**Kick-off: servo hoist parallel lift arm**

Line builders and the automation teams of assembly plants ask us for an overhead arm that lets one person lift a heavy part, hold it well out to the front and set it down without it tipping. We will build about 60 a year. It is a mid-priced product: dearer than a plain hoist, but no showpiece.

**Performance**
- 227 kg at the tool face, fixture included; each arm is proof-loaded at 125%.
- Arm length 1,219 mm between pivots. At every height the tool face is at least 1,050 mm from the slewing axis.
- Vertical travel at least 1,050 mm, at up to 30 m/min with the arm level; up to four full lifts a minute over two shifts.
- Slewing by hand, as many turns either way as the operator likes.
- The load stays put when power fails. One fault in the stop circuit must not keep the hoist running.
- 25 mm of room for fingers at the tool end, in every position.

**Fitting in**
- Two rails at 914 mm gauge. The customer's trolleys carry load upward and downward. They bolt to each side of the carriage through 12.7 mm holes 914 mm apart and 16 mm holes 838 mm apart, 37 mm lower.
- Nothing that slews may rise above the carriage's top. Height at most 1.15 m with the arm level; tail swing at most 800 mm; mass at most 280 kg.
- Tooling bolts to four 18 mm holes, 89 x 197 mm or 51 x 127 mm, with a 12 mm pin 98 or 91 mm above the lower pair, and needs 24 V at 2 A on M12 sockets. The operator's control handle comes with it.
- Supply: 230 V, single phase, for a 2.4 kW drive. Indoors, 5 to 40 °C, ordinary factory dust.

**Making it**
Our shop machines, cuts, folds, welds and paints metal. Local firms supply castings, forgings, extrusions, gears, heat treatment, plating, mouldings and circuit boards.

**Design reasoning**

**1. What the load asks for**

The payload weighs 227 x 9.81 = 2,227 N. With level links it puts 2,227 x 1.219 = 2.7 kN m on the lift pivot; links and nose bring that to about 3.2 kN m. Tipping must not reach the operator, so two equal links, 216 mm apart, keep the nose upright. The tool face stands 74 mm ahead of the nose pivots. That couple is 164 N m, which puts only 0.76 kN along each link when level and 0.9 kN at the bottom.

**2. Stroke placed near level**

I set the range at −32 to +28 degrees. Travel is 1,219 x (sin 32 + sin 28) = 1,218 mm. Reach is 1,388 mm with level links and 1,203 mm at the bottom, the worst place. At +28 degrees the top of the nose post is 67 mm below the carriage's top, so it stays within the limit.

**3. A chain at a long lever, not a drive at the pivot**

A gearmotor on the pivot would need the full 3.2 kN m. A chain from a boom above, anchored 982 mm out on the lower link, works at a lever of about 890 mm. It pulls 3.6 kN, which is 137 N m on a sprocket of 38 mm pitch radius. The pull peaks at about 3.7 kN, some 16 degrees below level.

The chain is ANSI 50-2 duplex, with a working load of 8.9 kN. It has to cross the upper link, so that link is a fork of two tubes with 152 mm between them, and the 88 mm load cell swings up into the gap. A single tube would push the chain to one side and twist the lower link.

**4. The hoist, behind the slewing axis**

- **Motor and gearbox.** A 2.4 kW servo motor gives 7.7 N m. Through a 30:1 worm at 75% efficiency that is 173 N m, or 4.5 kN in the chain. At 30 m/min it turns at about 2,750 rpm with level links and 2,940 at the top, under its 3,000.
- **Why a worm.** In line with the sprocket, the motor alone would reach 283 mm from the centreline. The worm lays it lengthways, inside covers at 200 mm.
- **The price.** A worm starts at an efficiency of only about 0.44. Breaking away at 3.7 kN takes 10.7 N m of the 13 N m that the drive allows at low speed. Even 13 N m at running efficiency stays at 293 N m, under the gearbox's 320.
- **Holding.** The spring-applied brake holds 15 N m; the load asks at most 4.7 N m at the motor, even through a lossless gearbox.
- **Shaft support.** The sprocket shaft's outer end runs in a 6305 bearing. Three spigoted pillars line its plate up with the gearbox plate.

**5. Slack chain that never lies in a heap**

A bag or bin lets chain pile up and snag. Here the slack side drops into a box behind the mast, hangs in one loop 64 mm wide and rises to a dead end under the mast flange. The chain is pinned at both ends.

**6. Slewing in 50 mm of height**

A post in two spaced bearings would cost headroom. A four-point ring, 300 mm across and 50 mm high, takes the 3.1 kN m of payload moment. Fifteen M12 screws hold its outer ring: 4 x 3,090 / (15 x 0.27) = 3.1 kN each from that moment, and somewhat more in the two beside the front hole, which stays empty over the boom. Endless turning rules out a mains cable with a stop, so a slip ring sits in the bore.

**7. Structure and pivots**

- **Carriage, boom, mast, links and nose:** S355 tube and plate, welded. The lower link is 76 mm square with a 4.76 mm wall; at the anchor it sees about 0.58 kN m and 20 MPa.
- **Pivots:** hardened 20 mm shafts in sealed needle bearings. Each bearing sits in a flange screwed to the tube from outside. A set screw on a flat locks each shaft in its link.
- **Mast joint:** six M14 bolts and two dowels, so the arm is built on the bench and hung complete.
- **Tool face:** a folded 6 mm channel on a cross pin, with two jack screws to level it and four lock screws.

**8. Ends of travel**

Software limits come first. Half a degree behind them, inductive switches in the mast cut torque and drop the brake. Polyurethane bumpers meet the lower link at +29 degrees, and at −34 the slack chain loop closes on a buffer. The bumpers cushion an overrun; they would not hold a stalled drive.

**9. Electrics and leads**

Mains runs from the slip ring through the boom to the hoist. Only 24 V and less goes down the mast, inside it, to the limit switches, the load cell and a socket for the handle. The stop has two channels into a safety relay, which cuts both torque-off inputs, the contactor and the brake. The load cell bars lifting above 110%. A 95 m³/h fan takes away about 400 W with a rise of 12 to 13 K.

**Making, at 60 a year**

- Tubes: sawn, then drilled in jigs or milled where needed. Castings would need patterns for little gain.
- Plates: laser cut. Ring seats, mast joint and hanger are milled after welding, because welding pulls them out of flat.
- Hoist side plates: 20 mm aluminium 6061, laser cut, with the bearing and pillar seats bored in one set-up.
- Housing: 5052 sheet, laser cut and folded where needed.
- Shafts, idler and sprocket: turned, with running seats ground.
- Bought: ring, slip ring, motor, gearbox, chain, bearings, rod end, load cell and electrical units.

**Assembly and service**

1. Weld, machine and coat the frames.
2. Build the hoist on its gearbox plate; wire and test it.
3. Fit the boom's wheels and a draw wire; hang the hoist; add the slewing ring and slip ring.
4. Screw the head under the carriage.
5. Join mast, links, nose and tool face on the bench; bolt the mast up.
6. Fit the dead end through the box's hatch. Jog the hoist while the wire draws the chain through. Worn chain comes out by the same hatch.
7. Calibrate, set the limits and proof-load.

**Check against the brief**

- Payload 227 kg at the tool face: within the drive, 10.7 of 13 N m, and the chain, 3.7 of 8.9 kN. Strength of slewing ring, boom, mast and welds isn't shown; it has to be worked out before release, with fatigue at four lifts a minute. Tooling that overhangs further needs its own check.
- Proof load: to be tested. Starting 16 degrees below level takes about 13 N m, the whole allowance, and the 110% limit has to be bypassed for the test. A higher torque limit for it must first be worked out, within the gearbox's 320 N m.
- Arm length, travel and reach: met; 1,219, 1,218 and 1,203 mm as drawn, for 1,219, 1,050 and 1,050 asked, with 1,126 mm of travel left once the stroke is shortened for fingers.
- Speed: met with level links, 30 m/min.
- Duty, room temperature and dust: to be tested. Most bearings are sealed, but the fan draws factory air through the housing. It needs a filter, which isn't in the model yet; the units' temperatures behind it, in a room at 40 °C, are still to be calculated.
- Endless slewing: met; the ring has no stop, and mains comes by slip ring.
- Holding at power failure: met by calculation, 15 N m against 4.7. Stop with one fault: to be tested.
- Finger room at the nose: missed. The upper link's front end plate comes within 10 mm of the post at +28 degrees, and the lower link within 21 mm at −32. That end plate must move 20 mm toward the mast, for 10 + 20 x cos 28 = 28 mm, and the stroke must end at −27 degrees, lower switch included. There the lower link clears the upper edge of the post's window, and the moved plate the load cell, by 27 mm each; travel is still 1,219 x (sin 27 + sin 28) = 1,126 mm. The plate can't move first: at −32 it would come within 11 mm of the load cell. The chain buffer must then close at −29, before the upper link reaches the raised switch, and the chain's run from anchor to dead end has to be worked out for that stroke. The post's windows stand only 43 - 38 = 5 mm from the links' sides, and inside the post, whose ends are open, the links' ends turn within 3 mm of its front wall; covers that clear the links at every height have to be worked out too.
- Rails, trolley holes, tool patterns, supply: met; 914 mm gauge; 12.7 mm holes 914 mm apart and 16 mm holes 838 mm apart, 37 mm lower; 18 mm tool holes 89 x 197 and 51 x 127 mm, with the 12 mm pin 98 or 91 mm up; 230 V, 12 A for the drive on a 16 A breaker.
- 24 V for tooling: met at four M12 sockets on the hoist's front panel, 2 A beside 2.6 A of other loads on a 5 A supply; the lead from there to the tool is not included. The tooling's control handle plugs into the lower link.
- Under the carriage's top: met, by 67 mm. Height 1,000 of 1,150 mm and tail swing 692 of 800 mm: met.
- Mass: estimated at 220 kg, and perhaps 250 kg with every wall as drawn; to be weighed with load arrester and bellows, for which that leaves 30 kg.
- Price level: not costed.

Weak spots that I can't accept as drawn: one chain carries the load, and nothing catches it if chain, anchor or worm wheel breaks. A load arrester, a reel on the boom with its own rope to the lower link, must lock when the link drops; its stopping distance and the jolt on boom and slewing ring have to be worked out, and its weight comes on top of the 250 kg. The model below has neither this nor the changes for fingers at nose and mast, and all of them hold up its release. Both of the mast's windows close to 6 mm from the links at the top of the stroke; these pinch points, 1.2 m from the nose, need more than a warning: a bellows round each link, fixed to the mast, that keeps fingers out at every height. The lower one needs a frame that reaches under the mast's open foot, since its link dips below that.

design.py (build123d, millimetres) builds the pieces and their assembly, and ends with product, the parts list, where each made piece names the folder of its shop programs. Its other words: bodies: what moves as one, the first standing still; joins: how the copies of a body hold; joints: a tree, each at 0 in the pose drawn; loops: pins that close a linkage; couples: gears, screws, belts and cables; cables: drawn only; order: each copy with the way it comes from, and how far; show: about six seconds of the product at work; stands: false if it is held, hung or bolted down; mounted: what a wall, door or bench holds; along: threaded on before the wire is fixed; carries: the load of its use; yearly: how many are made in a year; spec: the ratings, loads, sizes and flows of such a product; drives: what moves each axis; tools: tool points with their payload; unit: two parts of one bought reducer or screw. Part 1 of 4:

FILE: design.py
"""Servo hoist parallel lift arm: 227 kg, 1,219 mm links, for a 914 mm rail gauge."""

import cmath
import math
from functools import cache

from build123d import *


# ---------------------------------------------------------------- axes
# The slew axis is z. The arm points to -x and the hoist sits behind it.
Z_LOW = 107  # lower pivots
PIVOT_GAP = 215.9
Z_UP = Z_LOW + PIVOT_GAP
X_MAST = -95.25
LINK = 1219.2
X_NOSE = X_MAST - LINK
LOWEST, HIGHEST = -32, 28  # the links' angles: 48 inches of travel, with room to overrun before the edges of the mast's windows
PAYLOAD = 227

# ---------------------------------------------------------------- tubes: width, height, wall, corner
SIDE_TUBE = (38.1, 76.2, 4.76, 9.5)
CROSS_TUBE = (60, 60, 8, 10)  # hot finished; the ring plate hangs on its floor, so its wall is heavy
TIE_TUBE = (*CROSS_TUBE[:2], 5, 8)
BOOM_TUBE = (76.2, 177.8, 6.35, 12.7)
MAST_TUBE = (100, 150, 6, 12)
BOX_TUBE = (152.4, 76.2, 2.1, 9.5)  # 14 gauge
LINK_TUBE = (76.2, 76.2, 4.76, 9.5)
FORK_TUBE = (50.8, 76.2, 3.18, 9.5)
POST_TUBE = (75, 150, 6, 12)
VENT = 6  # in tubes that the welds close

# ---------------------------------------------------------------- carriage
GAUGE = 914.4
SIDE_LENGTH = 990
Z_SIDE = Z_LOW + 855
TROLLEY_HOLES = [(457.2, 20, 12.7), (406.4, 20, 8), (419.1, -17, 16)]  # x, z, d; through both walls
BUMPER_HOLES = [(381, 13, 6.5), (320.7, 13, 6.5)]  # outer wall only
X_CROSS, Y_TIE = 190, 240
CROSS_LENGTH = GAUGE - SIDE_TUBE[0]
TIE_LENGTH = 2 * X_CROSS - CROSS_TUBE[0]
Z_DECK = Z_LOW + 823
RING_PLATE = (372, 492, 20)  # welded to all four tubes
RING_PLATE_BORE = 114
RING_PLATE_NOTCH = (300, 22)  # under each tie tube
SEAT_MARGIN, PLATE_PILOT = 4, 2  # both seats of the ring are milled after welding, so much wider than the ring, round a pilot

# Four-point slewing ring 145 x 300 x 50, with that size's bolt circles.
RING_BORE, RING_RACE, RING_OD, RING_HEIGHT, RING_STEP = 145, 222, 300, 50, 6
INNER_CIRCLE, OUTER_CIRCLE = 175, 270
INNER_ANGLES = range(0, 360, 45)
OUTER_ANGLES = [22.5 * k for k in range(16)]
RING_COUNTERBORE = 13
Z_RING = Z_DECK - RING_PLATE[2] + PLATE_PILOT - RING_HEIGHT
SLIP_CIRCLE, SLIP_ANGLES, SLIP_FLANGE, SLIP_HEIGHT = 80, (0, 120, 240), 4, 46
TORQUE_AT, TORQUE_PIN, SLIP_ARM, SLIP_FORK = (-46, -46), (5, 35), 40, 5.6  # the pin stands loose in the stator's fork, so the stator floats
CARRIAGE_EARTH, HEAD_EARTH = (-62, -22), (-52, 0)
EARTH_WASHER, TAG, TAG_BARREL = (10, 5.3, 0.6), 0.8, (20, 2.9)  # each earth wire ends in a ring terminal, over a toothed washer
KEY_PORT, KEY_PORT_ANGLE = 22, 225  # each ring screw can be slewed under it and retightened

# ---------------------------------------------------------------- head and boom
Z_BOOM = Z_LOW + 672
Z_BOOM_FOOT = Z_BOOM - BOOM_TUBE[1] / 2
X_TIP, X_BACK, X_BOOM_END = -718, 108, 244
TIP_FACE, TIP_RAKE = 58, 104
NOTCH_HALF, RELIEF_END, RELIEF_DEPTH = 154, -94, 13
KEYHOLE, KEYHOLE_CORNER, KEYHOLE_LIP = (38, 36), 17, 3  # the relief runs out in a keyhole in each wall, which spreads the arm's pull along the head plate's weld
TONGUE = (22, 9)  # the wall over the keyhole; the weld starts on it
HEAD_PLATE, HEAD_SEAT = 25, 21  # as cut, and under the ring
HEAD_FIXTURE = (120, 120)  # four holes inside the ring hold the head on the mill
HEAD_ARM, HEAD_GAP, X_GAP_END = (296, 142), 78, -100  # it ends in two square blocks, one each side of the boom, with the gap between them
HEAD_DISC, X_HEAD_WING = 298, -110  # behind the blocks a disc lies under the ring
RING_SCREW_ANGLES = [angle for angle in OUTER_ANGLES if angle != 180]  # the ring's hole over the gap stays empty
HEAD_HOLES = [((-130, -HEAD_ARM[1] / 2, 13), (0, -1, 0)), ((-HEAD_ARM[0] / 2, -65, 13), (-1, 0, 0))]  # two M5 in the near block
Z_HEAD_PLATE = Z_RING - HEAD_SEAT
Z_SLIP = Z_HEAD_PLATE + HEAD_PLATE
X_FLANGE, FLANGE_HALF, FLANGE_CORNER = (-194, 104), 89, 19
HEAD_FLANGE, MAST_FLANGE = 14, 19  # faced after welding; the joint and the seats of bolts and nuts are left bare
DOWEL, DOWEL_LENGTH, DOWEL_PROUD, DOWELS = 10, 24, 9, [(-125, 55), (58, 58)]  # they line the arm up with the boom, on the far side
Z_SPLIT = Z_BOOM_FOOT - HEAD_FLANGE
FLANGE_WINDOW = (76, 90, 15)  # the mast's flange is open inside the mast
FLANGE_BOLTS, FLANGE_HOLE = [(x, side * 70) for x in (-175, -6, 83) for side in (-1, 1)], 15.5
GUSSET, X_GUSSET, GUSSET_SNIP = 6, 35, 8
CHAIN_SLOT = (44, 48)
HANGER, HANGER_HALF = 11, 72  # its underside is faced after welding
HANGER_BOLTS, Y_HANGER_BOLT = (153, 193, 233), 57
CLIP_HOLES, Z_CLIP_HOLES = (-330, -230), Z_LOW + 738
CAP, CAP_INSET, Z_MAINS = 6, 3, Z_LOW + 738  # shuts the boom's tail and takes the mains gland
X_TRACK, TRACK_LENGTH, TRACK_WIDTH, TRACK_FOOT, TRACK_SCREWS = -290, 600, 50, 200, (-80, 80)  # a trough for the top strand when it is slack
TRACK_WAY, TRACK_SAG, TRACK_WALL = 43, 3, 14  # its width, its floor under the taut chain, and its walls above that floor
TRACK_RAMP, TRACK_FLARE = (60, 8), 4  # each end leads the chain in, from below and from both sides
CUTTER_CORNER = 8.5  # what the 16 mm end mill leaves

# ---------------------------------------------------------------- chain, to ANSI B29.1 no. 50-2
PITCH, ROLLER, CHAIN_PIN, STRANDS, INNER_WIDTH = 15.875, 10.16, 5.08, 18.11, 9.53
PLATE, INNER_PLATE, OUTER_PLATE, PIN_LENGTH = 2.03, 15.1, 13, 39.9
CHAIN_WAY = 40.5
X_IDLER, Z_IDLER, IDLER_RIB, IDLER_WIDTH, IDLER_FLANGE = -684, Z_LOW + 710, 58, 50, 74
X_KEEPER, Z_KEEPER, BOOM_PIN = -633, Z_LOW + 658, 16  # this pin ties the walls of the tip together
X_TAIL, Z_TAIL, TAIL_RIB = 65, Z_LOW + 612, 40
X_SPROCKET, Z_SPROCKET, TEETH = 210, Z_LOW + 608, 15
RIB, RIB_HEIGHT, RIDE = 8.4, 4, 0.3  # the rollers ride on two ribs, the plates pass beside them
R_IDLER = (IDLER_RIB + ROLLER) / 2 + RIDE
R_TAIL = (TAIL_RIB + ROLLER) / 2 + RIDE
R_SPROCKET = PITCH / 2 / math.sin(math.pi / TEETH)
TOOTH_SEAT, SEAT_ANGLE, TOOTH_FLANK, SPROCKET_OD, SPROCKET_HUB = 5.2, 124, 26, 83, 56  # the gap form of ISO 606
TOOTH_EASE, TOOTH_ROOT, RIB_ROOT = (1.5, 6), 1.5, 1  # the teeth's lead-in, across and deep; radii for the quench
CHAIN_PITCHES = 161
X_SLOT = X_TAIL - R_TAIL
BUSH_SEAT, BUSH_LENGTH = 23, 20  # in the tail wheel, the H7 housing of ISO 3547; the wrapped bush comes oversize
R_BIGHT = 32  # the slack chain hangs in the box in one loop, from the tail wheel to its dead end under the mast flange
X_BIGHT, X_DEAD_END = X_SLOT - R_BIGHT, X_SLOT - 2 * R_BIGHT
TAIL_PLATE, TAIL_PLATE_ENDS = (62, 10), (-38, 74)  # carries dead end and buffer, and goes in by the hatch
TAIL_SLOT, TAIL_PILOT, TAIL_SCREWS = (26, 46), 18.6, [(64, side * 15) for side in (-1, 1)]  # the head of the clevis's screw stands in the pilot hole
BUFFER, BUFFER_SCREWS = (38, 56, 60), (-15, 15)  # half round; the loop closes on it at -34 degrees, behind the lower limit switch, with under 5 kN

# ---------------------------------------------------------------- mast, links and pivots
Z_MAST_FOOT, Z_MAST_TOP = Z_LOW - 70, Z_SPLIT - MAST_FLANGE
WINDOW_HALF, WINDOW_CORNER = 43, 5.5
UPPER_WINDOW, LOWER_WINDOW = (130, 292), 64  # above the lower pivot
SLEEVE_NOTCH, NOTCH_WIDTH = (153, 214), 106
FIXTURE_HOLES = (20, 170, 260)  # behind the windows; they hold the mast on the mill
X_BOX = X_MAST + (MAST_TUBE[0] + BOX_TUBE[0]) / 2
Y_MAST_GLAND, Z_HANDLE_LEAD, Z_CELL_LEAD = 53, Z_LOW + 453, Z_LOW + 415  # in the back wall, on the far side
Z_BOX_FOOT, BOX_FLOOR, FLOOR_FLARE = Z_LOW - 30, 6, (130, 89)
HATCH, LID, LID_SCREWS = (116, 66), (146, 78, 2), (-67, 67)  # the chain is changed through it
SHAFT, SHAFT_PLAY, SHAFT_LENGTH = 20, 0.04, 222
PRESS, BEARING_FIT = 0.04, 0.02  # press fits: of needle cups, bushes and pins, and of ball bearings and dowels
SLEEVE, SLEEVE_LENGTH = 35, 101.6
PIVOT_FLANGE, FLANGE_WAIST, FLANGE_EAR, FLANGE_SCREWS = 6, 43, 18, 54
SPIGOT, SPIGOT_LENGTH, NEEDLE_OD, NEEDLE_LENGTH, FLANGE_LIP = 32, 12, 26, 16, 21  # takes a needle bearing HK 2016
Y_WALL = MAST_TUBE[1] / 2
END_PLAY = 0.5
SPACER_OD, SPACER_LENGTH = 30, 10.5
PIVOT_SHIM = (28, SHAFT, 1.5)  # DIN 988, picked from 0.9 to 2.1 for the tube's own width, to leave 0.2 of play a side
SHAFT_FLAT, FLAT_LENGTH, SHAFT_SCREW = 8.5, 10, 10  # the set screw stands in a flat, so the shaft cannot walk out
LINK_END, LINK_POINT, LINK_RAKE, LINK_DROP = 22, 19, 35, 11  # ends are cut back to swing inside mast and post
KEY_HOLE, KEY_NOTCH = 12, 16  # a key reaches the sleeve's set screw
KEY_SLANT, KEY_WINDOW = 45, 20  # the upper rear screw points down and ahead, through its stub's floor and out of the mast's window
X_KEY_WINDOW = (LINK_TUBE[1] - LINK_TUBE[2]) / 2 / math.tan(math.radians(KEY_SLANT))
LINK_ENTRY = 192  # the height at which the upper link slides into the mast
X_FORK, END_PLATE, Y_FORK = (-1237, -381), (267, 88, 12), 101.6
X_HANDLE_SOCKET, X_CELL_GLAND = -1200, -960  # on the far side

# ---------------------------------------------------------------- limits, inside the mast
# One switch senses the upper link's top and one its underside, half a degree past each end of the stroke. From full speed the hoist runs on
# 1.9 degrees upward and 2.5 downward, and ends on a buffer; the links would reach their windows' edges at 32 and -37.
LIMIT_MARGIN, LIMIT_LEVER, Y_LIMIT = 0.5, 60, 18
LIMIT_SWITCH, LIMIT_GAP, LIMIT_PROUD, LIMIT_NUT = (18, 40), 8, 12, (24, 4)  # M18 x 1; its sensing distance; its face before the bracket
LIMIT_BRACKET, LIMIT_SHEET, LIMIT_SCREWS = (28, 66, 42), 2, (16, 33)
LIMIT_SETTING, LIMIT_WASHER = 3, (10, 5.3, 1)  # each bracket slides so far either way in a slot, and is set against the link from outside
Z_LIMIT_LEADS = (Z_LOW + 491, Z_LOW + 529)
BUMPER, BUMPER_STUD, Y_BUMPER = (30, 15), (8, 20), 20  # two, under a bar that is welded in over the lower link
BUMPER_ANGLE, BUMPER_LEVER, BUMPER_BAR = HIGHEST + 1, 52, (30, MAST_TUBE[1] - 2 * MAST_TUBE[2] - 0.4, 25)

# ---------------------------------------------------------------- anchor; s runs up the chain from the pin
X_ANCHOR, Z_ANCHOR = -1077, Z_LOW + 76
Z_LUG = Z_LOW - LINK_DROP + LINK_TUBE[1] / 2
LUG, LUG_RADIUS, LUG_TOE, LUG_REACH, Y_LUG = 12, 23, 12, 74, 22
CROSS_PIN_LENGTH = 118
ROD_HEAD, ROD_WIDTH, ROD_REACH, ROD_THREAD = 50, 18, 78, 20  # male rod end to ISO 12240-4, series K, size 20
BALL, BALL_WIDTH, ROD_NUT = 35, 25, (30, 10)
S_CELL, CELL, CELL_HEIGHT, CELL_RING, CELL_BOSS = 40, 88, 50, 27, (32, 2)  # the cell's ring, then its base; a boss stands out of each
CELL_CIRCLE, CELL_ANGLES, CELL_STUD = 76, range(0, 360, 90), 23
S_ROD_NUT = S_CELL - CELL_BOSS[1] - ROD_NUT[1]
S_CLEVIS, CLEVIS_PIN, CLEVIS_DEPTH = S_CELL + CELL_HEIGHT + 6, 38, 22
CLEVIS_WIDTH, CLEVIS_SLOT, CLEVIS_NOSE, CLEVIS_HOLE = 31.6, 4.6, 7.5, 5.15
GUARD, S_GUARD, GUARD_SCREWS = (80, 50, 5), 79, (-14, 14)

# ---------------------------------------------------------------- nose; heights above the lower pivot
POST_ENDS = (-100, 254)
POST_WINDOWS = (80, 123)
X_FACE = -1388
CHANNEL, CHANNEL_BEND, CHANNEL_DEPTH, CHANNEL_ENDS = 6, 8, 99, (-107, 224)
SHIM = (36, 26, 1.5)  # picked to fill the gap under each lock screw, whatever the post's own width
CHANNEL_HALF = Y_WALL + SHIM[2] + CHANNEL
FLANGE_CLEAR = (28, 44)  # notches round the pivot flanges
FACE_PIN_Z, FACE_PIN_LENGTH, FACE_PIN_NECK = 153, 186, 14
LOCK_SCREWS, LOCK_SLOT, LOCK_WASHER = (90, -82), (18, 11), (20, 10.5, 2)
KEEPER_PLATE, KEEPER_SCREW_Z, KEEPER_SCREW_GAP = (36, 25, 6), 132, 18
ROLL_PIN_Z, DOWEL_Z = 98, 70  # tool face: the centre pin, and the small hole under it
TOOL_HOLE, TOOL_PATTERNS = 18, [(44.5, 197, 0), (25.4, 134, 7)]  # two patterns of four bolts: y, upper z, lower z; on each side a slot joins their lower holes
PIN_BOSS, CENTRE_PIN, PIN_PROUD = (30, 12), 32, 16  # the boss
JACK_Z, JACK_Y, JACK_HOLE, JACK_WASHER, JACK_NUT = -86, 51, 13.5, (24, 13, 2.5), 10.8
EAR, X_EAR, EAR_Z, X_EAR_SCREW = (80, 32, 12), -1385, -52, -1406
PAD, Y_PAD = (18, 14, 10), 11  # across, long, thread

# ---------------------------------------------------------------- hoist housing
X_FRONT, X_REAR, HOIST_HALF = 116, 616, 197
X_HOIST, Z_HOIST = (X_FRONT + X_REAR) / 2, Z_LOW + 533.5
COVER, COVER_HEIGHT, COVER_LIP, COVER_STRAIGHT, COVER_LENGTH, Y_COVER = 1.5, 311, 25, 503, 593, 200
COVER_HOLE = (268, -110, 6.5)
PANEL, PANEL_FLANGE, PANEL_HEIGHT, FLOOR = 2, 25, 302, 3
Z_FLOOR = Z_HOIST - PANEL_HEIGHT / 2  # its upper face
Z_PANEL_TOP = Z_HOIST + PANEL_HEIGHT / 2
Z_ROOF = Z_PANEL_TOP + PANEL
Z_COVER = (Z_ROOF + Z_FLOOR - FLOOR) / 2
VENT_HOLE, VENT_PITCH, VENT_FIRST = 6.35, 19.05, (59, 72.5)
VENT_COLUMNS, FAR_COLUMNS, REAR_COLUMNS = (10, 9, 9, 2), (7, 7, 7, 7, 10, 10, 10), (10,) * 7  # holes in each
PORTS, BLANKS = [[(y, z) for y in (-115, -152) for z in row] for row in ((-60, -98), (16, -22))]
PORT_HOLE, SOCKET_HOLE = 16.2, 20.2
Y_ARM_SOCKET, Y_LIMIT_SOCKET = 92, 124  # the leads of handle, load cell and limit switches plug in on the far side
PANEL_SLOT, PANEL_SLOT_STEP, PANEL_SLOT_END = (88, 64), 30, -132
BRACKET, BRACKET_SCREW, BRACKET_TIP = (20, 60, 22), (151, 136), 3  # they slide in between the panels with END_PLAY a side
X_FLANGE_SCREW = (X_REAR - X_FRONT) / 2 - 14
FRONT_SCREWS, REAR_SCREWS = (-103, 103), (-103, 0, 103)
ROOF_SCREWS, ROOF_GLAND = (298, 328), (310, 0)
OPTION_SCREWS = [(x, y) for y in (-167, -95) for x in (-205, 0, 205)]  # in the top; what is ordered with the hoist hangs under them
# The fan blows 95 m3/h along the drive's heat sink, and out past the shunt and by the front panel: the 400 W of four rated lifts a minute warm the air by 12 K.
FAN, FAN_BORE, FAN_DEPTH, FAN_AT, FAN_SCREWS, FAN_GUARD = 120, 114, 25, (-125, 20), 105, 2  # on the rear panel
STOP_AT, RESET_AT, RELEASE_AT = (-20, -70), (22, -70), (-62, -70)  # on the rear panel
CLINCH_HOLE = 6.4

# ---------------------------------------------------------------- hoist drive
SIDE_PLATE, Y_PLATE = 20, 47
PLATE_FRONT, PLATE_BACK, PLATE_ARM, BEARING_PLATE_FOOT = -85, 80, 130, -82  # from the sprocket's axis
PLATE_FOOT_SCREWS = (-55, 30, 115)
PILLAR, PILLARS = 18, [(68, 47), (68, -56), (-68, -70)]
PILLAR_SPIGOT, PILLAR_SEAT = (13, 3), 3.5  # their seats are bored with the gearbox's and the bearing's, and so line the two up
GUIDE_SCREWS = [(44, 52), (44, -52)]
SHIELD, SHIELD_ENDS, SHIELD_WINDOW = 1.5, (-218, 70), (46, 25)  # shuts the front panel's slot but for the two strands
SHIELD_SCREWS = {-1: (55, -45), 1: (55, -45, -200)}  # heights on the near and the far plate
GUIDE, GUIDE_CENTRE, GUIDE_HALF, GUIDE_SHIM, GUIDE_ROOM, GUIDE_TRACK = (140, 124), (-12, 2), 23, 1.6, 47.2, 19
WORM_RATIO, WORM_CENTRES, GEARBOX_WIDTH, GEARBOX_HALF, GEARBOX_TOP, GEARBOX_NECK = 30, 75, 112, 80, 74, 90
GEARBOX_SPIGOT, GEARBOX_CIRCLE, INPUT_SPIGOT, INPUT_CIRCLE = 80, 100, 70, 86
Y_GEARBOX = Y_PLATE + SIDE_PLATE
Y_WORM, Z_WORM = Y_GEARBOX + GEARBOX_WIDTH / 2, Z_SPROCKET - WORM_CENTRES
DRIVE_SHAFT, HUB_HALF = 30, 22
KEY, WHEEL_KEY, COUPLING_KEY = (8, 7, 40), (8, 7, 90), (6, 6, 18)  # DIN 6885 A; every hub from the brake to the chain is keyed
KEYWAY_DEPTH = {8: 4, 6: 3.5}
KEY_EDGE, KEYWAY_CORNER = 0.4, 0.5
Y_HUB = (Y_GEARBOX - 2, Y_GEARBOX + GEARBOX_WIDTH + 2)
SHAFT_BEARING, BEARING_FLOAT = (25, 62, 17), 1  # 6305; the gearbox holds the shaft endways, and this one slides in its H7 seat
MOTOR, MOTOR_PILOT, MOTOR_CIRCLE, MOTOR_LENGTH, MOTOR_SHAFT = 130, 110, 145, 216, 22  # the 130 servo flange
ADAPTER, ADAPTER_BORE, ADAPTER_FLOOR, ADAPTER_CORNER = 90, 102, 14, 10
COUPLING, COUPLING_HUB, COUPLING_SEAT, CLAMP_OFFSET = (56, 58), 20, 10, 19
X_ADAPTER = X_SPROCKET + GEARBOX_NECK
X_MOTOR = X_ADAPTER + ADAPTER
MOTOR_PLUGS = (-30, 0, 30)  # power, brake, feedback

# ---------------------------------------------------------------- electrics on the floor
RAIL, X_RAIL, Y_RAIL, RAIL_SCREWS = 240, 276, -135, (-113, 113)  # top-hat rail EN 60715, 35 x 7.5
X_TERMINALS, X_BREAKER, X_CONTROL_BREAKER, X_CONTACTOR, X_SAFETY, X_SUPPLY = 189, 226, 254, 287, 323, 357
DRIVE, DRIVE_AT, DRIVE_FEET, DRIVE_EARTH = (160, 90, 180), (480, -140), (130, 60), (-55, -10)
EARTH_AT, EARTH_NUT = (222, -44), 4.7
REGEN, REGEN_AT, REGEN_FEET = (60, 110, 50), (545, 100), (40, 90)
BOARD, BOARD_AT, BOARD_FEET, STANDOFF = (140, 100, 1.6), (430, -20), (130, 90), 10
BOARD_SOCKETS = {"supply": (-49, -42), "contactor": (-31, -41), "safety": (-9, -41), "drive": (22, -41), "fan": (48, -42), "release": (60, -20),
                 "ports": (-52, 42), "limit": (-35, 42), "cell": (-17, 42), "handle": (5, 42), "brake": (25, 42), "stop": (44, 42)}

BASE = (Align.CENTER, Align.CENTER, Align.MIN)
HANG = (Align.CENTER, Align.CENTER, Align.MAX)
UP, DOWN, NEAR, FAR, AHEAD, BEHIND = (0, 0, 1), (0, 0, -1), (0, -1, 0), (0, 1, 0), (-1, 0, 0), (1, 0, 0)
SIDES = (-1, 1)
CORNERS = (45, 135, 225, 315)
TAP_DRILL = {4: 3.3, 5: 4.2, 6: 5, 8: 6.8, 10: 8.5, 12: 10.2}


# ================================================================ sketches and features that pieces share
def on(point, normal, across=None):
    """The place at point whose z axis is normal."""
    return Plane(origin=point, z_dir=normal, x_dir=across).location


def circle_of(diameter, angles):
    return [(diameter / 2 * math.cos(math.radians(a)), diameter / 2 * math.sin(math.radians(a))) for a in angles]


def corners_of(size, centre=(0, 0)):
    return [(centre[0] + i * size[0] / 2, centre[1] + j * size[1] / 2) for i in SIDES for j in SIDES]


def tube_section(width, height, wall, corner):
    with BuildSketch() as section:
        RectangleRounded(width, height, corner)
        RectangleRounded(width - 2 * wall, height - 2 * wall, corner - wall, mode=Mode.SUBTRACT)
    return section.sketch


def outline(*corners):
    """A polygon, drawn anticlockwise; a corner's third number is its radius."""
    with BuildSketch() as shape:
        Polygon(*[corner[:2] for corner in corners], align=None)
        for x, y, *radius in corners:
            if radius:
                fillet(shape.vertices().sort_by_distance((x, y, 0))[0], radius[0])
    return shape.sketch


def turned(*profile):
    """Half a turned section, as (diameter, z) or (diameter, z, radius), ready to revolve about z."""
    return Plane.XZ * outline(*[(diameter / 2, *rest) for diameter, *rest in profile])


def ring_profile(outside, bore, length, edge=0.5):
    """A sleeve or pin from z = 0 with its edges broken, as (diameter, z)."""
    inside = [(bore + 2 * edge, length), (bore, length - edge), (bore, edge), (bore + 2 * edge, 0)] if bore else [(0, length), (0, 0)]
    return [(outside - 2 * edge, 0), (outside, edge), (outside, length - edge), (outside - 2 * edge, length), *inside]


def drill(places, diameter, depth):
    """Holes that go in from each place, against its z axis."""
    with Locations(*places):
        Cylinder(diameter / 2, depth, align=HANG, mode=Mode.SUBTRACT)


def tap_blind(places, thread, depth):
    """Blind threads, with the tap drill's run-on and point under them."""
    core, floor = TAP_DRILL[thread], depth + 3 * (thread - TAP_DRILL[thread])
    drill(places, thread, depth)
    drill(places, core, floor)
    with Locations(*[place * Pos(0, 0, -floor) for place in places]):
        Cone(0, core / 2, core / 2 * math.tan(math.radians(20)), align=HANG, mode=Mode.SUBTRACT)


def cut_round(points, diameter):
    with Locations(*points):
        Circle(diameter / 2, mode=Mode.SUBTRACT)


def folded_section(width, legs, sheet, bend):
    """Sheet that lies on z = 0, width across y, with legs (at -y, at +y) folded up; a leg of 0 is left off."""
    half, outer = width / 2, bend + sheet
    right = [(half, 0, outer), (half, legs[1]), (half - sheet, legs[1]), (half - sheet, sheet, bend)]
    left = [(sheet - half, sheet, bend), (sheet - half, legs[0]), (-half, legs[0]), (-half, 0, outer)]
    return Plane.YZ * outline(*right, *(left if legs[0] else [(-half, sheet), (-half, 0)]))


def plain_ring(outside, bore, length, edge=0.5):
    with BuildPart() as ring:
        revolve(turned(*ring_profile(outside, bore, length, edge)), Axis.Z)
    return ring.part


# ================================================================ the chain's way, in the plane y = 0, as x + iz
IDLER, SPROCKET, TAIL = complex(X_IDLER, Z_IDLER), complex(X_SPROCKET, Z_SPROCKET), complex(X_TAIL, Z_TAIL)


def heading(start, r_start, end, r_end):
    """The way of a strand from one wheel to the next; a radius is positive where the chain runs clockwise."""
    return cmath.rect(1, cmath.phase(end - start) + math.asin((r_end - r_start) / abs(end - start)))


def anchor_pin(lift):
    pivot = complex(X_MAST, Z_LOW)
    return pivot + (complex(X_ANCHOR, Z_ANCHOR) - pivot) * cmath.rect(1, math.radians(-lift))


TOP_STRAND = heading(IDLER, R_IDLER, SPROCKET, R_SPROCKET)
SLACK_STRAND = heading(SPROCKET, R_SPROCKET, TAIL, -R_TAIL)


def chain_point(lift, z_bight, along):
    """The point so far along the chain from the anchor pin, with the centre of the slack loop's bend at that height."""
    point, way = anchor_pin(lift), heading(anchor_pin(lift), 0, IDLER, R_IDLER)
    bends = (IDLER, R_IDLER, TOP_STRAND), (SPROCKET, R_SPROCKET, SLACK_STRAND), (TAIL, -R_TAIL, -1j), (complex(X_BIGHT, z_bight), R_BIGHT, 1j)
    for centre, radius, onward in bends:
        straight = abs(centre + 1j * way * radius - point)
        wrap = abs(radius) * (cmath.phase(way / onward if radius > 0 else onward / way) % math.tau)
        if along <= straight:
            break
        if along <= straight + wrap:
            return centre + 1j * way * radius * cmath.rect(1, (straight - along) / radius)
        point, way, along = centre + 1j * onward * radius, onward, along - straight - wrap
    return point + way * along


def laid_chain(lift, z_bight):
    """The pins from the anchor's clevis on, one pitch apart."""
    along = S_CLEVIS + CLEVIS_PIN
    pins = [chain_point(lift, z_bight, along)]
    while len(pins) <= CHAIN_PITCHES:
        along += PITCH
        while (short := PITCH - abs((pin := chain_point(lift, z_bight, along)) - pins[-1])) > 1e-6:
            along += short
        pins.append(pin)
    return pins


@cache
def chain_pins(lift):
    """The pins from clevis to clevis: the loop hangs so deep that the last one meets the dead end."""
    z_bight = Z_BOX_FOOT
    while abs(short := Z_DEAD_END - (pins := laid_chain(lift, z_bight))[-1].imag) > 1e-3:
        z_bight += short / 2
    return pins


def link_place(first, second):
    """A link lies along its x axis from its first pin, with its pins along z."""
    return on((first.real, 0, first.imag), (0, -1, 0), ((second - first).real, 0, (second - first).imag))


def seated(pins):
    """The number of the roller at the back of the sprocket."""
    return min(range(len(pins)), key=lambda k: abs(pins[k] - SPROCKET - R_SPROCKET))


Z_TAIL_PLATE = Z_MAST_TOP - TAIL_PLATE[1]
Z_DEAD_END = Z_TAIL_PLATE - CLEVIS_PIN
PINS = chain_pins(0)
FALL_WAY = heading(anchor_pin(0), 0, IDLER, R_IDLER)
SEATED = PINS[seated(PINS)] - SPROCKET


# ================================================================ carriage
def make_side_tube():
    width = SIDE_TUBE[0]
    with BuildPart() as tube:
        extrude(Plane.YZ * tube_section(*SIDE_TUBE), SIDE_LENGTH / 2, both=True)
        for holes, depth in ((TROLLEY_HOLES, width), (BUMPER_HOLES, width / 2)):
            for x, z, diameter in holes:
                drill([on((end * x, -width / 2, z), (0, -1, 0)) for end in SIDES], diameter, depth)
    return tube.part


def vented_tube(section, length):
    with BuildPart() as tube:
        extrude(Plane.YZ * tube_section(*section), length / 2, both=True)
        drill([on((0, 0, -section[1] / 2), (0, 0, -1))], VENT, section[1] / 2)
    return tube.part


def make_cross_tube():
    return vented_tube(CROSS_TUBE, CROSS_LENGTH)


def make_tie_tube():
    return vented_tube(TIE_TUBE, TIE_LENGTH)


def seat_ring(outside, pilot):
    """The plan of a seat for the slewing ring."""
    with BuildSketch() as seat:
        Circle((outside + SEAT_MARGIN) / 2)
        Circle((pilot - SHAFT_PLAY) / 2, mode=Mode.SUBTRACT)
    return seat.sketch


def make_ring_plate():
    with BuildPart() as plate:
        with BuildSketch():
            RectangleRounded(*RING_PLATE[:2], 3)
            with Locations(*[(0, side * RING_PLATE[1] / 2) for side in SIDES]):
                RectangleRounded(RING_PLATE_NOTCH[0], 2 * RING_PLATE_NOTCH[1], 10, mode=Mode.SUBTRACT)
            Circle(RING_PLATE_BORE / 2, mode=Mode.SUBTRACT)
            cut_round(circle_of(INNER_CIRCLE, INNER_ANGLES), 17.5)
            cut_round(circle_of(OUTER_CIRCLE, [KEY_PORT_ANGLE]), KEY_PORT)
            cut_round([CARRIAGE_EARTH], 5)
            cut_round([TORQUE_AT], TORQUE_PIN[0] - BEARING_FIT)
        extrude(amount=RING_PLATE[2])
        extrude(seat_ring(RING_RACE, RING_BORE), PLATE_PILOT, mode=Mode.SUBTRACT)
    return plate.part


def make_inner_ring():
    with BuildPart() as ring:
        revolve(turned(*[(d, z + RING_STEP) for d, z in ring_profile(RING_RACE - 0.2, RING_BORE, RING_HEIGHT - RING_STEP)]), Axis.Z)
        drill([Pos(x, y, RING_HEIGHT) for x, y in circle_of(INNER_CIRCLE, INNER_ANGLES)], 16, RING_HEIGHT)
    return ring.part


def make_outer_ring():
    height = RING_HEIGHT - RING_STEP
    with BuildPart() as ring:
        revolve(turned(*ring_profile(RING_OD, RING_RACE, height)), Axis.Z)
        with Locations(*[(x, y, height) for x, y in circle_of(OUTER_CIRCLE, OUTER_ANGLES)]):
            CounterBoreHole(13.5 / 2, 10, RING_COUNTERBORE)
    return ring.part


def make_slip_rotor():
    with BuildPart() as rotor:
        Cylinder(46, SLIP_FLANGE, align=BASE)
        Cylinder(15, 36, align=BASE)
        drill([Pos(x, y, SLIP_FLANGE) for x, y in circle_of(SLIP_CIRCLE, SLIP_ANGLES)], 4.5, SLIP_FLANGE)
    return rotor.part


def make_slip_stator():
    """Its forked torque arm lies along x; the mains inlet stands on top."""
    reach, foot = math.hypot(*TORQUE_AT), SLIP_FLANGE + 1
    with BuildPart() as stator:
        with Locations((0, 0, foot)):
            Cylinder(30, SLIP_HEIGHT - foot, align=BASE)
            Cylinder(13, SLIP_HEIGHT + 8, align=BASE)
            Cylinder(15.05, 32, align=BASE, mode=Mode.SUBTRACT)
        with BuildSketch(Plane.XY.offset(SLIP_ARM)):
            SlotCenterPoint((reach / 2 + 10, 0), (reach - 1, 0), 13)
            SlotCenterPoint((reach + 5, 0), (reach - 3, 0), SLIP_FORK, mode=Mode.SUBTRACT)
        extrude(amount=-6)
        drill([Pos(0, 0, SLIP_HEIGHT + foot + 8)], 20, 9)
    return stator.part


# ================================================================ head
def boom_cuts():
    """Seen from the side: the tip's rake, the seat of the head plate with its relief and keyhole, and the room for the hoist."""
    half, past = BOOM_TUBE[1] / 2, 40
    rake = TIP_RAKE / (2 * half - TIP_FACE)
    seat, hanger = Z_HEAD_PLATE - Z_BOOM, Z_ROOF + HANGER - Z_BOOM
    tip = outline((X_TIP - past * rake, half - TIP_FACE + past), (X_TIP - 2 * past, half - TIP_FACE + past), (X_TIP - 2 * past, -half - past),
                  (X_TIP + TIP_RAKE + past * rake, -half - past))
    back, top = RELIEF_END + KEYHOLE[0], seat - TONGUE[1]
    keyhole = [(RELIEF_END, top - KEYHOLE[1], KEYHOLE_CORNER), (back, top - KEYHOLE[1], KEYHOLE_CORNER), (back, top, KEYHOLE_CORNER)]
    notch = outline((-NOTCH_HALF, half + past), (-NOTCH_HALF, seat - RELIEF_DEPTH, CUTTER_CORNER), (RELIEF_END, seat - RELIEF_DEPTH, KEYHOLE_LIP), *keyhole,
                    (back - TONGUE[0], top), (back - TONGUE[0], seat), (NOTCH_HALF + 4, seat, CUTTER_CORNER), (NOTCH_HALF + 4, half + past))
    rear = outline((X_BACK, -half - past), (X_BOOM_END + past, -half - past), (X_BOOM_END + past, hanger), (X_BACK, hanger, CUTTER_CORNER))
    return [Plane.XZ * cut for cut in (tip, notch, rear)]


def make_boom():
    width, height, wall, _ = BOOM_TUBE
    with BuildPart() as boom:
        extrude(Plane.YZ.offset(X_TIP) * tube_section(*BOOM_TUBE), X_BOOM_END - X_TIP)
        for cut in boom_cuts():
            extrude(cut, width, both=True, mode=Mode.SUBTRACT)
        for x, z, diameter in [(X_IDLER, Z_IDLER, SHAFT), (X_KEEPER, Z_KEEPER, BOOM_PIN), (X_TAIL, Z_TAIL, SHAFT), *[(x, Z_CLIP_HOLES, 7) for x in CLIP_HOLES]]:
            drill([on((x, -width / 2, z - Z_BOOM), (0, -1, 0))], diameter, width)
        with BuildSketch(Plane.XY.offset(-height / 2)):
            with Locations((X_SLOT, 0)):
                RectangleRounded(*CHAIN_SLOT, WINDOW_CORNER)
            with Locations(*[(X_TRACK + x, 0) for x in TRACK_SCREWS]):
                Circle(5.5 / 2)
        extrude(amount=wall + 1, mode=Mode.SUBTRACT)
    return boom.part


def head_outline():
    with BuildSketch() as plan:
        Circle(HEAD_DISC / 2)
        with Locations((X_HEAD_WING, 0)):
            Rectangle(HEAD_DISC, HEAD_DISC, align=(Align.MAX, Align.CENTER), mode=Mode.SUBTRACT)
        with Locations((-HEAD_ARM[0] / 2, 0)):
            Rectangle(HEAD_ARM[0] / 2, HEAD_ARM[1], align=(Align.MIN, Align.CENTER))
        with Locations((X_GAP_END, 0)):
            RectangleRounded(HEAD_DISC, HEAD_GAP, CUTTER_CORNER, align=(Align.MAX, Align.CENTER), mode=Mode.SUBTRACT)
        Circle(12, mode=Mode.SUBTRACT)
        cut_round(corners_of(HEAD_FIXTURE), 7)
    return plan.sketch


def make_head_plate():
    with BuildPart() as plate:
        extrude(head_outline(), HEAD_PLATE)
        extrude(Plane.XY.offset(HEAD_SEAT) * seat_ring(RING_OD, RING_RACE), HEAD_PLATE, mode=Mode.SUBTRACT)
        drill([Pos(x, y, HEAD_SEAT) for x, y in circle_of(OUTER_CIRCLE, RING_SCREW_ANGLES)], 12, HEAD_SEAT)
        tap_blind([Pos(x, y, HEAD_PLATE) for x, y in circle_of(SLIP_CIRCLE, SLIP_ANGLES)], 4, 9)
        tap_blind([Pos(*HEAD_EARTH, HEAD_PLATE)], 5, 12)
        tap_blind([on(*hole) for hole in HEAD_HOLES], 5, 8)
    return plate.part


def flange_outline():
    front, back = X_FLANGE
    with BuildSketch() as flange:
        add(outline((front, -FLANGE_HALF, FLANGE_CORNER), (back, -FLANGE_HALF, 3), (back, FLANGE_HALF, 3), (front, FLANGE_HALF, FLANGE_CORNER)))
        cut_round(FLANGE_BOLTS, FLANGE_HOLE)
    return flange.sketch


def make_head_flange():
    with BuildPart() as flange:
        with BuildSketch():
            add(flange_outline())
            with Locations((X_SLOT, 0)):
                RectangleRounded(*CHAIN_SLOT, WINDOW_CORNER, mode=Mode.SUBTRACT)
            cut_round(DOWELS, DOWEL + BEARING_FIT)
        extrude(amount=HEAD_FLANGE)
    return flange.part


def make_mast_flange():
    with BuildPart() as flange:
        with BuildSketch():
            add(flange_outline())
            with Locations((X_SLOT, 0)):
                RectangleRounded(*TAIL_SLOT, WINDOW_CORNER, mode=Mode.SUBTRACT)
            with Locations((X_MAST, 0)):
                RectangleRounded(*FLANGE_WINDOW, mode=Mode.SUBTRACT)
            cut_round(DOWELS, DOWEL - BEARING_FIT)
            cut_round([(X_DEAD_END, 0)], TAIL_PILOT)
            cut_round(TAIL_SCREWS, 8)
        extrude(amount=MAST_FLANGE)
    return flange.part


def make_gusset():
    width, height = FLANGE_HALF - BOOM_TUBE[0] / 2, Z_HEAD_PLATE - Z_BOOM_FOOT
    with BuildPart() as gusset:
        extrude(outline((GUSSET_SNIP, 0), (width, 0), (width, height), (0, height), (0, GUSSET_SNIP)), GUSSET / 2, both=True)
    return gusset.part


def make_hanger_plate():
    front = X_BACK + CUTTER_CORNER
    with BuildPart() as plate:
        with BuildSketch():
            add(outline((front, -HANGER_HALF, 3), (X_BOOM_END + 4, -HANGER_HALF, 3), (X_BOOM_END + 4, HANGER_HALF, 3), (front, HANGER_HALF, 3)))
            cut_round([(x, side * Y_HANGER_BOLT) for x in HANGER_BOLTS for side in SIDES], 11)
        extrude(amount=HANGER)
    return plate.part


def make_boom_cap():
    """It stands on the hanger plate, against the tube's end, and leaves a step for the weld."""
    width, height, _, corner = BOOM_TUBE
    half, top = width / 2 - CAP_INSET, Z_BOOM + height / 2 - CAP_INSET - Z_MAINS
    foot = Z_ROOF + HANGER - Z_MAINS
    with BuildPart() as cap:
        with BuildSketch():
            add(outline((-half, foot), (half, foot), (half, top, corner - CAP_INSET), (-half, top, corner - CAP_INSET)))
            cut_round([(0, 0)], 16)
        extrude(amount=CAP)
    return cap.part


TRACK_FLOOR = IDLER + 1j * TOP_STRAND * (R_IDLER - INNER_PLATE / 2 - TRACK_SAG)
TRACK = TRACK_FLOOR + TOP_STRAND * (X_TRACK - TRACK_FLOOR.real) / TOP_STRAND.real
TRACK_END, TRACK_WINDOW, Z_TRACK_WINDOW = -14, 56, -50  # from the trough's floor


def track_foot(x):
    """A point of the boom's floor, seen from the track."""
    point = (complex(X_TRACK + x, Z_BOOM_FOOT + BOOM_TUBE[2]) - TRACK) / TOP_STRAND
    return point.real, point.imag


def track_outline():
    half, (ramp, dip) = TRACK_LENGTH / 2, TRACK_RAMP
    with BuildSketch() as flank:
        add(outline((ramp - half, TRACK_WALL), (-half, -dip), (-half, TRACK_END), track_foot(-TRACK_FOOT / 2), track_foot(TRACK_FOOT / 2), (half, TRACK_END),
                    (half, -dip), (half - ramp, TRACK_WALL)))
        cut_round([(x, Z_TRACK_WINDOW) for x in (TRACK_SCREWS[0], 0, TRACK_SCREWS[1])], TRACK_WINDOW)
    return flank.sketch


def track_flank(side):
    """One wall of the trough, seen from above."""
    half, ramp = TRACK_LENGTH / 2, TRACK_RAMP[0]
    wall = [(half, TRACK_WAY / 2 + TRACK_FLARE), (half - ramp, TRACK_WAY / 2), (ramp - half, TRACK_WAY / 2), (-half, TRACK_WAY / 2 + TRACK_FLARE)]
    return [(side * x, side * y) for x, y in wall]


def track_screws():
    return [on((x, 0, z), (-TOP_STRAND.imag, 0, -TOP_STRAND.real)) for x, z in map(track_foot, TRACK_SCREWS)]


def make_chain_track():
    """x runs along the top strand, and z = 0 is the trough's floor."""
    with BuildPart() as track:
        extrude(Plane.XZ * track_outline(), TRACK_WIDTH / 2, both=True)
        extrude(outline(*track_flank(1), *track_flank(-1)), TRACK_WALL, mode=Mode.SUBTRACT)
        tap_blind(track_screws(), 5, 15)
    return track.part


def sheave_rim(rib, width, *root):
    """The outside of a chain wheel with two ribs, from z = 0 to width; root is the radius at their feet."""
    hub, rim = rib - 2 * RIB_HEIGHT, []
    for middle in (width / 2 - STRANDS / 2, width / 2 + STRANDS / 2):
        low, high = middle - RIB / 2, middle + RIB / 2
        rim += [(hub, low, *root), (rib, low), (rib, high), (hub, high, *root)]
    return [(hub - 1, 0), (hub, 0.5), *rim, (hub, width - 0.5), (hub - 1, width)]


IDLER_BEARING = (20, 42, 12)  # 6004
IDLER_SHOULDER, IDLER_LAND, LAND_WIDTH = 36, 55, 3.8
IDLER_GAP = IDLER_WIDTH - 2 * IDLER_BEARING[2]
BOOM_INSIDE = BOOM_TUBE[0] - 2 * BOOM_TUBE[2]
IDLER_SPACER = (BOOM_INSIDE - IDLER_WIDTH) / 2 - END_PLAY
TAIL_WIDTH = BOOM_INSIDE - 2.5


def idler_rim():
    """Two flanges keep the chain on its ribs, and a land beside each lies under the outer plates."""
    cheek, hub = (IDLER_WIDTH - CHAIN_WAY) / 2, IDLER_RIB - 2 * RIB_HEIGHT
    flange = [(IDLER_FLANGE - 1, 0), (IDLER_FLANGE, 0.5), (IDLER_FLANGE, cheek), (IDLER_LAND, cheek, RIB_ROOT), (IDLER_LAND, cheek + LAND_WIDTH),
              (hub, cheek + LAND_WIDTH, RIB_ROOT)]
    return [*flange, *sheave_rim(IDLER_RIB, IDLER_WIDTH, RIB_ROOT)[2:-2], *[(d, IDLER_WIDTH - z, *radius) for d, z, *radius in flange[::-1]]]


def idler_bore():
    seat, depth = IDLER_BEARING[1] - BEARING_FIT, IDLER_BEARING[2]
    end = [(seat + 1, 0), (seat, 0.5), (seat, depth), (IDLER_SHOULDER, depth)]
    return [*end, *[(d, IDLER_WIDTH - z) for d, z in end[::-1]]]


def make_idler():
    with BuildPart() as idler:
        revolve(turned(*idler_rim(), *idler_bore()[::-1]), Axis.Z)
    return idler.part


def make_tail_wheel():
    with BuildPart() as wheel:
        revolve(turned(*sheave_rim(TAIL_RIB, TAIL_WIDTH), *ring_profile(TAIL_RIB, BUSH_SEAT, TAIL_WIDTH)[4:]), Axis.Z)
    return wheel.part


# Turned sleeves and pins: outside, bore, length, edge.
INNER_SPACER = (26, 20.5, IDLER_GAP, 0.3)
OUTER_SPACER = (26, 20.5, IDLER_SPACER, 0.3)
EYE_SPACER = (25, 20.5, Y_LUG - BALL_WIDTH / 2 - END_PLAY, 0.3)
CROSS_PIN = (SHAFT - SHAFT_PLAY, 0, CROSS_PIN_LENGTH, 1)
SMALL_PIN = (BOOM_PIN - SHAFT_PLAY, 0, 103, 1)
PIVOT_SHAFT = (SHAFT - SHAFT_PLAY, 0, SHAFT_LENGTH, 1)
PIVOT_SPACER = (SPACER_OD, 20.2, SPACER_LENGTH, 0.5)
HUB_SPACER = (38, 30.2, Y_HUB[0] - HUB_HALF, 0.5)
END_WASHER = (42, 11, 4, 0.5)


def make_inner_spacer():
    return plain_ring(*INNER_SPACER)


def make_outer_spacer():
    return plain_ring(*OUTER_SPACER)


def make_cross_pin():
    return plain_ring(*CROSS_PIN)


def make_boom_pin():
    return plain_ring(*SMALL_PIN)

# ================================================================ mast and nose post; z = 0 is the lower pivot
def open_window(end, edge):
    """A window that runs from edge out past the tube's end."""
    far = end + math.copysign(30, end - edge)
    corners = [(-WINDOW_HALF, far), (WINDOW_HALF, far), (WINDOW_HALF, edge, WINDOW_CORNER), (-WINDOW_HALF, edge, WINDOW_CORNER)]
    return outline(*(corners if far < edge else corners[::-1]))


def mast_windows():
    """Where the links come in; the upper one widens to let its sleeve pass."""
    (low, high), (start, end), r = UPPER_WINDOW, SLEEVE_NOTCH, WINDOW_CORNER
    side = [(WINDOW_HALF, low, r), (WINDOW_HALF, start), (NOTCH_WIDTH / 2, start, r), (NOTCH_WIDTH / 2, end, r), (WINDOW_HALF, end), (WINDOW_HALF, high, r)]
    upper = outline(*side, *[(-y, *rest) for y, *rest in side[::-1]])
    return [Plane.YZ * window for window in (upper, open_window(Z_MAST_FOOT - Z_LOW, LOWER_WINDOW))]


def post_windows():
    return [Plane.YZ * open_window(end, edge) for end, edge in zip(POST_ENDS, POST_WINDOWS)]


def pivot_bores():
    """The seats and screw holes of four pivot flanges."""
    for z in (0, PIVOT_GAP):
        drill([on((0, -Y_WALL, z), (0, -1, 0))], SPIGOT, 2 * Y_WALL)
        drill([on((0, -Y_WALL, z + end * FLANGE_SCREWS / 2), (0, -1, 0)) for end in SIDES], 6, 2 * Y_WALL)


def limit_place(end, way):
    """On a switch's axis, at its bracket, over the upper link (way 1) or under it (-1); z points away from the link."""
    link = Pos(0, 0, PIVOT_GAP) * Rot(0, end + way * LIMIT_MARGIN, 0)
    return link * on((-LIMIT_LEVER, Y_LIMIT, way * (LINK_TUBE[1] / 2 + LIMIT_GAP + LIMIT_PROUD)), (0, 0, way), (way, 0, 0))


MAST_GLANDS = [(Z_HANDLE_LEAD, 16), (Z_CELL_LEAD, 12), *[(z, 12) for z in Z_LIMIT_LEADS]]
LIMIT_PLACES = [limit_place(HIGHEST, 1), limit_place(LOWEST, -1)]
LIMIT_REACH = Y_WALL - MAST_TUBE[2] - Y_LIMIT
# Under the middle of the bumpers' bar; z points away from the link.
BUMPER_PLACE = Rot(0, BUMPER_ANGLE, 0) * Pos(-BUMPER_LEVER, 0, LINK_TUBE[1] / 2 - LINK_DROP + BUMPER[1])


def on_far_flank(limit, z, depth=0):
    """A place on the mast's far flank, or so deep under it, on the line of a limit's screws."""
    return limit * on((0, Y_WALL - Y_LIMIT - depth, z), FAR, UP)


def limit_screws(depth=0):
    return [on_far_flank(limit, z, depth) for limit in LIMIT_PLACES for z in LIMIT_SCREWS]


def limit_slots():
    first, last = LIMIT_SCREWS
    with BuildSketch() as slot:
        SlotCenterToCenter(last - first + 2 * LIMIT_SETTING, 5.5)
    return [on_far_flank(limit, (first + last) / 2) * slot.sketch for limit in LIMIT_PLACES]


def make_bumper_bar():
    with BuildPart() as bar:
        Box(*BUMPER_BAR, align=BASE)
        drill([Pos(0, side * Y_BUMPER, BUMPER_BAR[2]) for side in SIDES], BUMPER_STUD[0], BUMPER_BAR[2])
    return bar.part


def make_bumper():
    """z = 0 bears on the bar, and the stud points to +z."""
    (outside, height), (stud, length) = BUMPER, BUMPER_STUD
    with BuildPart() as bumper:
        revolve(turned((0, -height), (outside, -height, 2), (outside, 0), (stud, 0), (stud, length - 0.6), (stud - 1.2, length), (0, length)), Axis.Z)
    return bumper.part


def make_limit_bracket():
    """It lies on z = 0, and its foot stands up at +y."""
    width, length, foot = LIMIT_BRACKET
    with BuildPart() as bracket:
        extrude(folded_section(length, (0, foot), LIMIT_SHEET, LIMIT_SHEET), width / 2, both=True)
        drill([Pos(0, length / 2 - LIMIT_REACH, LIMIT_SHEET)], LIMIT_SWITCH[0] + 0.3, LIMIT_SHEET)
        drill([on((0, length / 2, z), (0, 1, 0)) for z in LIMIT_SCREWS], CLINCH_HOLE, LIMIT_SHEET)
    return bracket.part


def make_mast():
    with BuildPart() as mast:
        extrude(Plane.XY.offset(Z_MAST_FOOT - Z_LOW) * tube_section(*MAST_TUBE), Z_MAST_TOP - Z_MAST_FOOT)
        for window in mast_windows():
            extrude(window, MAST_TUBE[0], dir=(-1, 0, 0), mode=Mode.SUBTRACT)
        drill([on((MAST_TUBE[0] / 2, 0, z), (1, 0, 0)) for z in FIXTURE_HOLES], 6.6, MAST_TUBE[2])
        for z, gland in MAST_GLANDS:
            drill([on((MAST_TUBE[0] / 2, Y_MAST_GLAND, z - Z_LOW), (1, 0, 0))], gland, MAST_TUBE[2])
        for slot in limit_slots():
            extrude(slot, MAST_TUBE[2], dir=NEAR, mode=Mode.SUBTRACT)
        pivot_bores()
    return mast.part


def make_chain_box():
    with BuildPart() as box:
        extrude(tube_section(*BOX_TUBE), Z_MAST_TOP - Z_BOX_FOOT)
    return box.part


def make_box_floor():
    half, (wide, narrow) = BOX_TUBE[0] / 2, FLOOR_FLARE
    with BuildPart() as floor:
        with BuildSketch():
            add(outline((-half, -wide / 2), (half, -narrow / 2), (half, narrow / 2), (-half, wide / 2)))
            RectangleRounded(*HATCH, WINDOW_CORNER, mode=Mode.SUBTRACT)
            cut_round([(x, 0) for x in LID_SCREWS], 6)
        extrude(amount=BOX_FLOOR)
    return floor.part


def make_box_lid():
    with BuildPart() as lid:
        with BuildSketch():
            RectangleRounded(*LID[:2], 5)
            cut_round([(x, 0) for x in LID_SCREWS], 6.6)
        extrude(amount=LID[2])
    return lid.part


def make_nose_post():
    with BuildPart() as post:
        extrude(Plane.XY.offset(POST_ENDS[0]) * tube_section(*POST_TUBE), POST_ENDS[1] - POST_ENDS[0])
        for window in post_windows():
            extrude(window, POST_TUBE[0], dir=(1, 0, 0), mode=Mode.SUBTRACT)
        pivot_bores()
        drill([on((0, -Y_WALL, FACE_PIN_Z), (0, -1, 0))], SHAFT, 2 * Y_WALL)
        drill([on((0, -Y_WALL, z), (0, -1, 0)) for z in LOCK_SCREWS], 11, 2 * Y_WALL)
    return post.part


def flange_diamond():
    """Two ears and a waist, joined by tangents; the ears lie along x."""
    big, small, reach = FLANGE_WAIST / 2, FLANGE_EAR / 2, FLANGE_SCREWS / 2
    sine = (big - small) / reach
    tip, side = big / sine, big / math.sqrt(1 - sine ** 2)
    return outline((tip, 0, small), (0, side, big), (-tip, 0, small), (0, -side, big))


def make_pivot_flange():
    """z = 0 bears on the tube; the spigot points to -z."""
    with BuildPart() as flange:
        extrude(flange_diamond(), PIVOT_FLANGE)
        Cylinder((SPIGOT - SHAFT_PLAY) / 2, SPIGOT_LENGTH, align=HANG)
        Hole(FLANGE_LIP / 2)
        drill([on((0, 0, -SPIGOT_LENGTH), (0, 0, -1))], NEEDLE_OD - PRESS, NEEDLE_LENGTH)
        chamfer(flange.faces().sort_by(Axis.Z)[0].edges(), 0.4)
        with Locations(*[(end * FLANGE_SCREWS / 2, 0, PIVOT_FLANGE) for end in SIDES]):
            CounterSinkHole(3.3, 6.75, counter_sink_angle=90)
    return flange.part


def make_pivot_shaft():
    """Its flat faces +x."""
    with BuildPart() as shaft:
        revolve(turned(*ring_profile(*PIVOT_SHAFT)), Axis.Z)
        with Locations((SHAFT_FLAT, 0, SHAFT_LENGTH / 2)):
            Box(SHAFT, SHAFT, FLAT_LENGTH, align=(Align.MIN, Align.CENTER, Align.CENTER), mode=Mode.SUBTRACT)
    return shaft.part


def make_pivot_spacer():
    return plain_ring(*PIVOT_SPACER)


def make_link_sleeve():
    """Its set screw lies along x."""
    with BuildPart() as sleeve:
        revolve(turned(*ring_profile(SLEEVE, SHAFT, SLEEVE_LENGTH)), Axis.Z)
        drill([on((SLEEVE / 2, 0, SLEEVE_LENGTH / 2), (1, 0, 0))], 8, SLEEVE / 2)
    return sleeve.part


# ================================================================ links; x = 0 and z = 0 is a pivot
def link_end_cut(x, way):
    """What is taken off a link's end beyond the pivot at x, so that it swings inside its post."""
    tall = LINK_TUBE[1]
    back = LINK_END - (tall - LINK_POINT) * math.tan(math.radians(LINK_RAKE))
    corners = [(back, tall), (LINK_END, LINK_POINT), (LINK_END, -LINK_POINT), (back, -tall), (LINK_END + 50, -tall), (LINK_END + 50, tall)]
    return Plane.XZ * outline(*[(x + way * u, v) for u, v in corners][::way])


def link_end(x, way):
    extrude(link_end_cut(x, way), LINK_TUBE[0], both=True, mode=Mode.SUBTRACT)
    drill([on((x, -LINK_TUBE[0] / 2, 0), (0, -1, 0))], SLEEVE + 0.2, LINK_TUBE[0])


def make_lower_link():
    """From the nose pivot back to the mast's."""
    half = LINK_TUBE[0] / 2
    with BuildPart() as link:
        extrude(Plane.YZ.offset(-LINK_END) * Pos(0, -LINK_DROP) * tube_section(*LINK_TUBE), LINK + 2 * LINK_END)
        link_end(0, -1)
        link_end(LINK, 1)
        drill([on((x, 0, -half - LINK_DROP), (0, 0, -1)) for x in (0, LINK)], KEY_NOTCH, half / 2)
        drill([on((X_HANDLE_SOCKET - X_NOSE, half, -LINK_DROP), (0, 1, 0))], 20, half)
        drill([on((X_CELL_GLAND - X_NOSE, half, -LINK_DROP), (0, 1, 0))], 12, half)
    return link.part


FRONT_STUB, REAR_STUB = X_FORK[0] - X_NOSE, X_MAST - X_FORK[1]
FORK_LENGTH = X_FORK[1] - X_FORK[0] - 2 * END_PLATE[2]


def stub(length, key_place, key_hole):
    with BuildPart() as tube:
        extrude(Plane.YZ.offset(-LINK_END) * tube_section(*LINK_TUBE), length + LINK_END)
        link_end(0, -1)
        drill([key_place], key_hole, LINK_TUBE[1] / 4)
    return tube.part


def make_front_stub():
    return stub(FRONT_STUB, Pos(0, 0, LINK_TUBE[1] / 2), KEY_HOLE)


def make_rear_stub():
    return stub(REAR_STUB, on((X_KEY_WINDOW, 0, -LINK_TUBE[1] / 2), DOWN), KEY_WINDOW)


def make_fork_tube():
    return vented_tube(FORK_TUBE, FORK_LENGTH)


def make_end_plate():
    with BuildPart() as plate:
        with BuildSketch():
            RectangleRounded(*END_PLATE[:2], 4)
        extrude(amount=END_PLATE[2])
    return plate.part


# ================================================================ anchor
def make_anchor_lug():
    """Round the pin, with a raked toe toward the nose."""
    foot = Z_LUG - Z_ANCHOR
    toe = complex(-LUG_REACH, foot + LUG_TOE)
    rake = heading(toe, 0, 0, LUG_RADIUS)
    apex = toe + rake * (LUG_RADIUS - toe.real) / rake.real
    with BuildPart() as lug:
        with BuildSketch():
            add(outline((-LUG_REACH, foot), (LUG_RADIUS, foot), (apex.real, apex.imag, LUG_RADIUS), (toe.real, toe.imag)))
            Circle(SHAFT / 2, mode=Mode.SUBTRACT)
        extrude(amount=LUG)
    return lug.part


def make_rod_end():
    """The pin lies along y, and the shank points to +z."""
    with BuildPart() as eye:
        with BuildSketch(Plane.XZ):
            Circle(ROD_HEAD / 2)
            Trapezoid(ROD_HEAD - 4, S_ROD_NUT - 1, 66, align=(Align.CENTER, Align.MIN))
        extrude(amount=ROD_WIDTH / 2, both=True)
        chamfer(eye.faces().filter_by(Plane.XZ).edges(), 1.5)
        with Locations((0, 0, BALL / 2 + 3)):
            Cylinder(ROD_THREAD / 2, ROD_REACH - BALL / 2 - 3, align=BASE)
        chamfer(eye.faces().sort_by(Axis.Z)[-1].edges(), 1)
        Sphere(BALL / 2 + 0.05, rotation=(90, 0, 0), mode=Mode.SUBTRACT)
    return eye.part
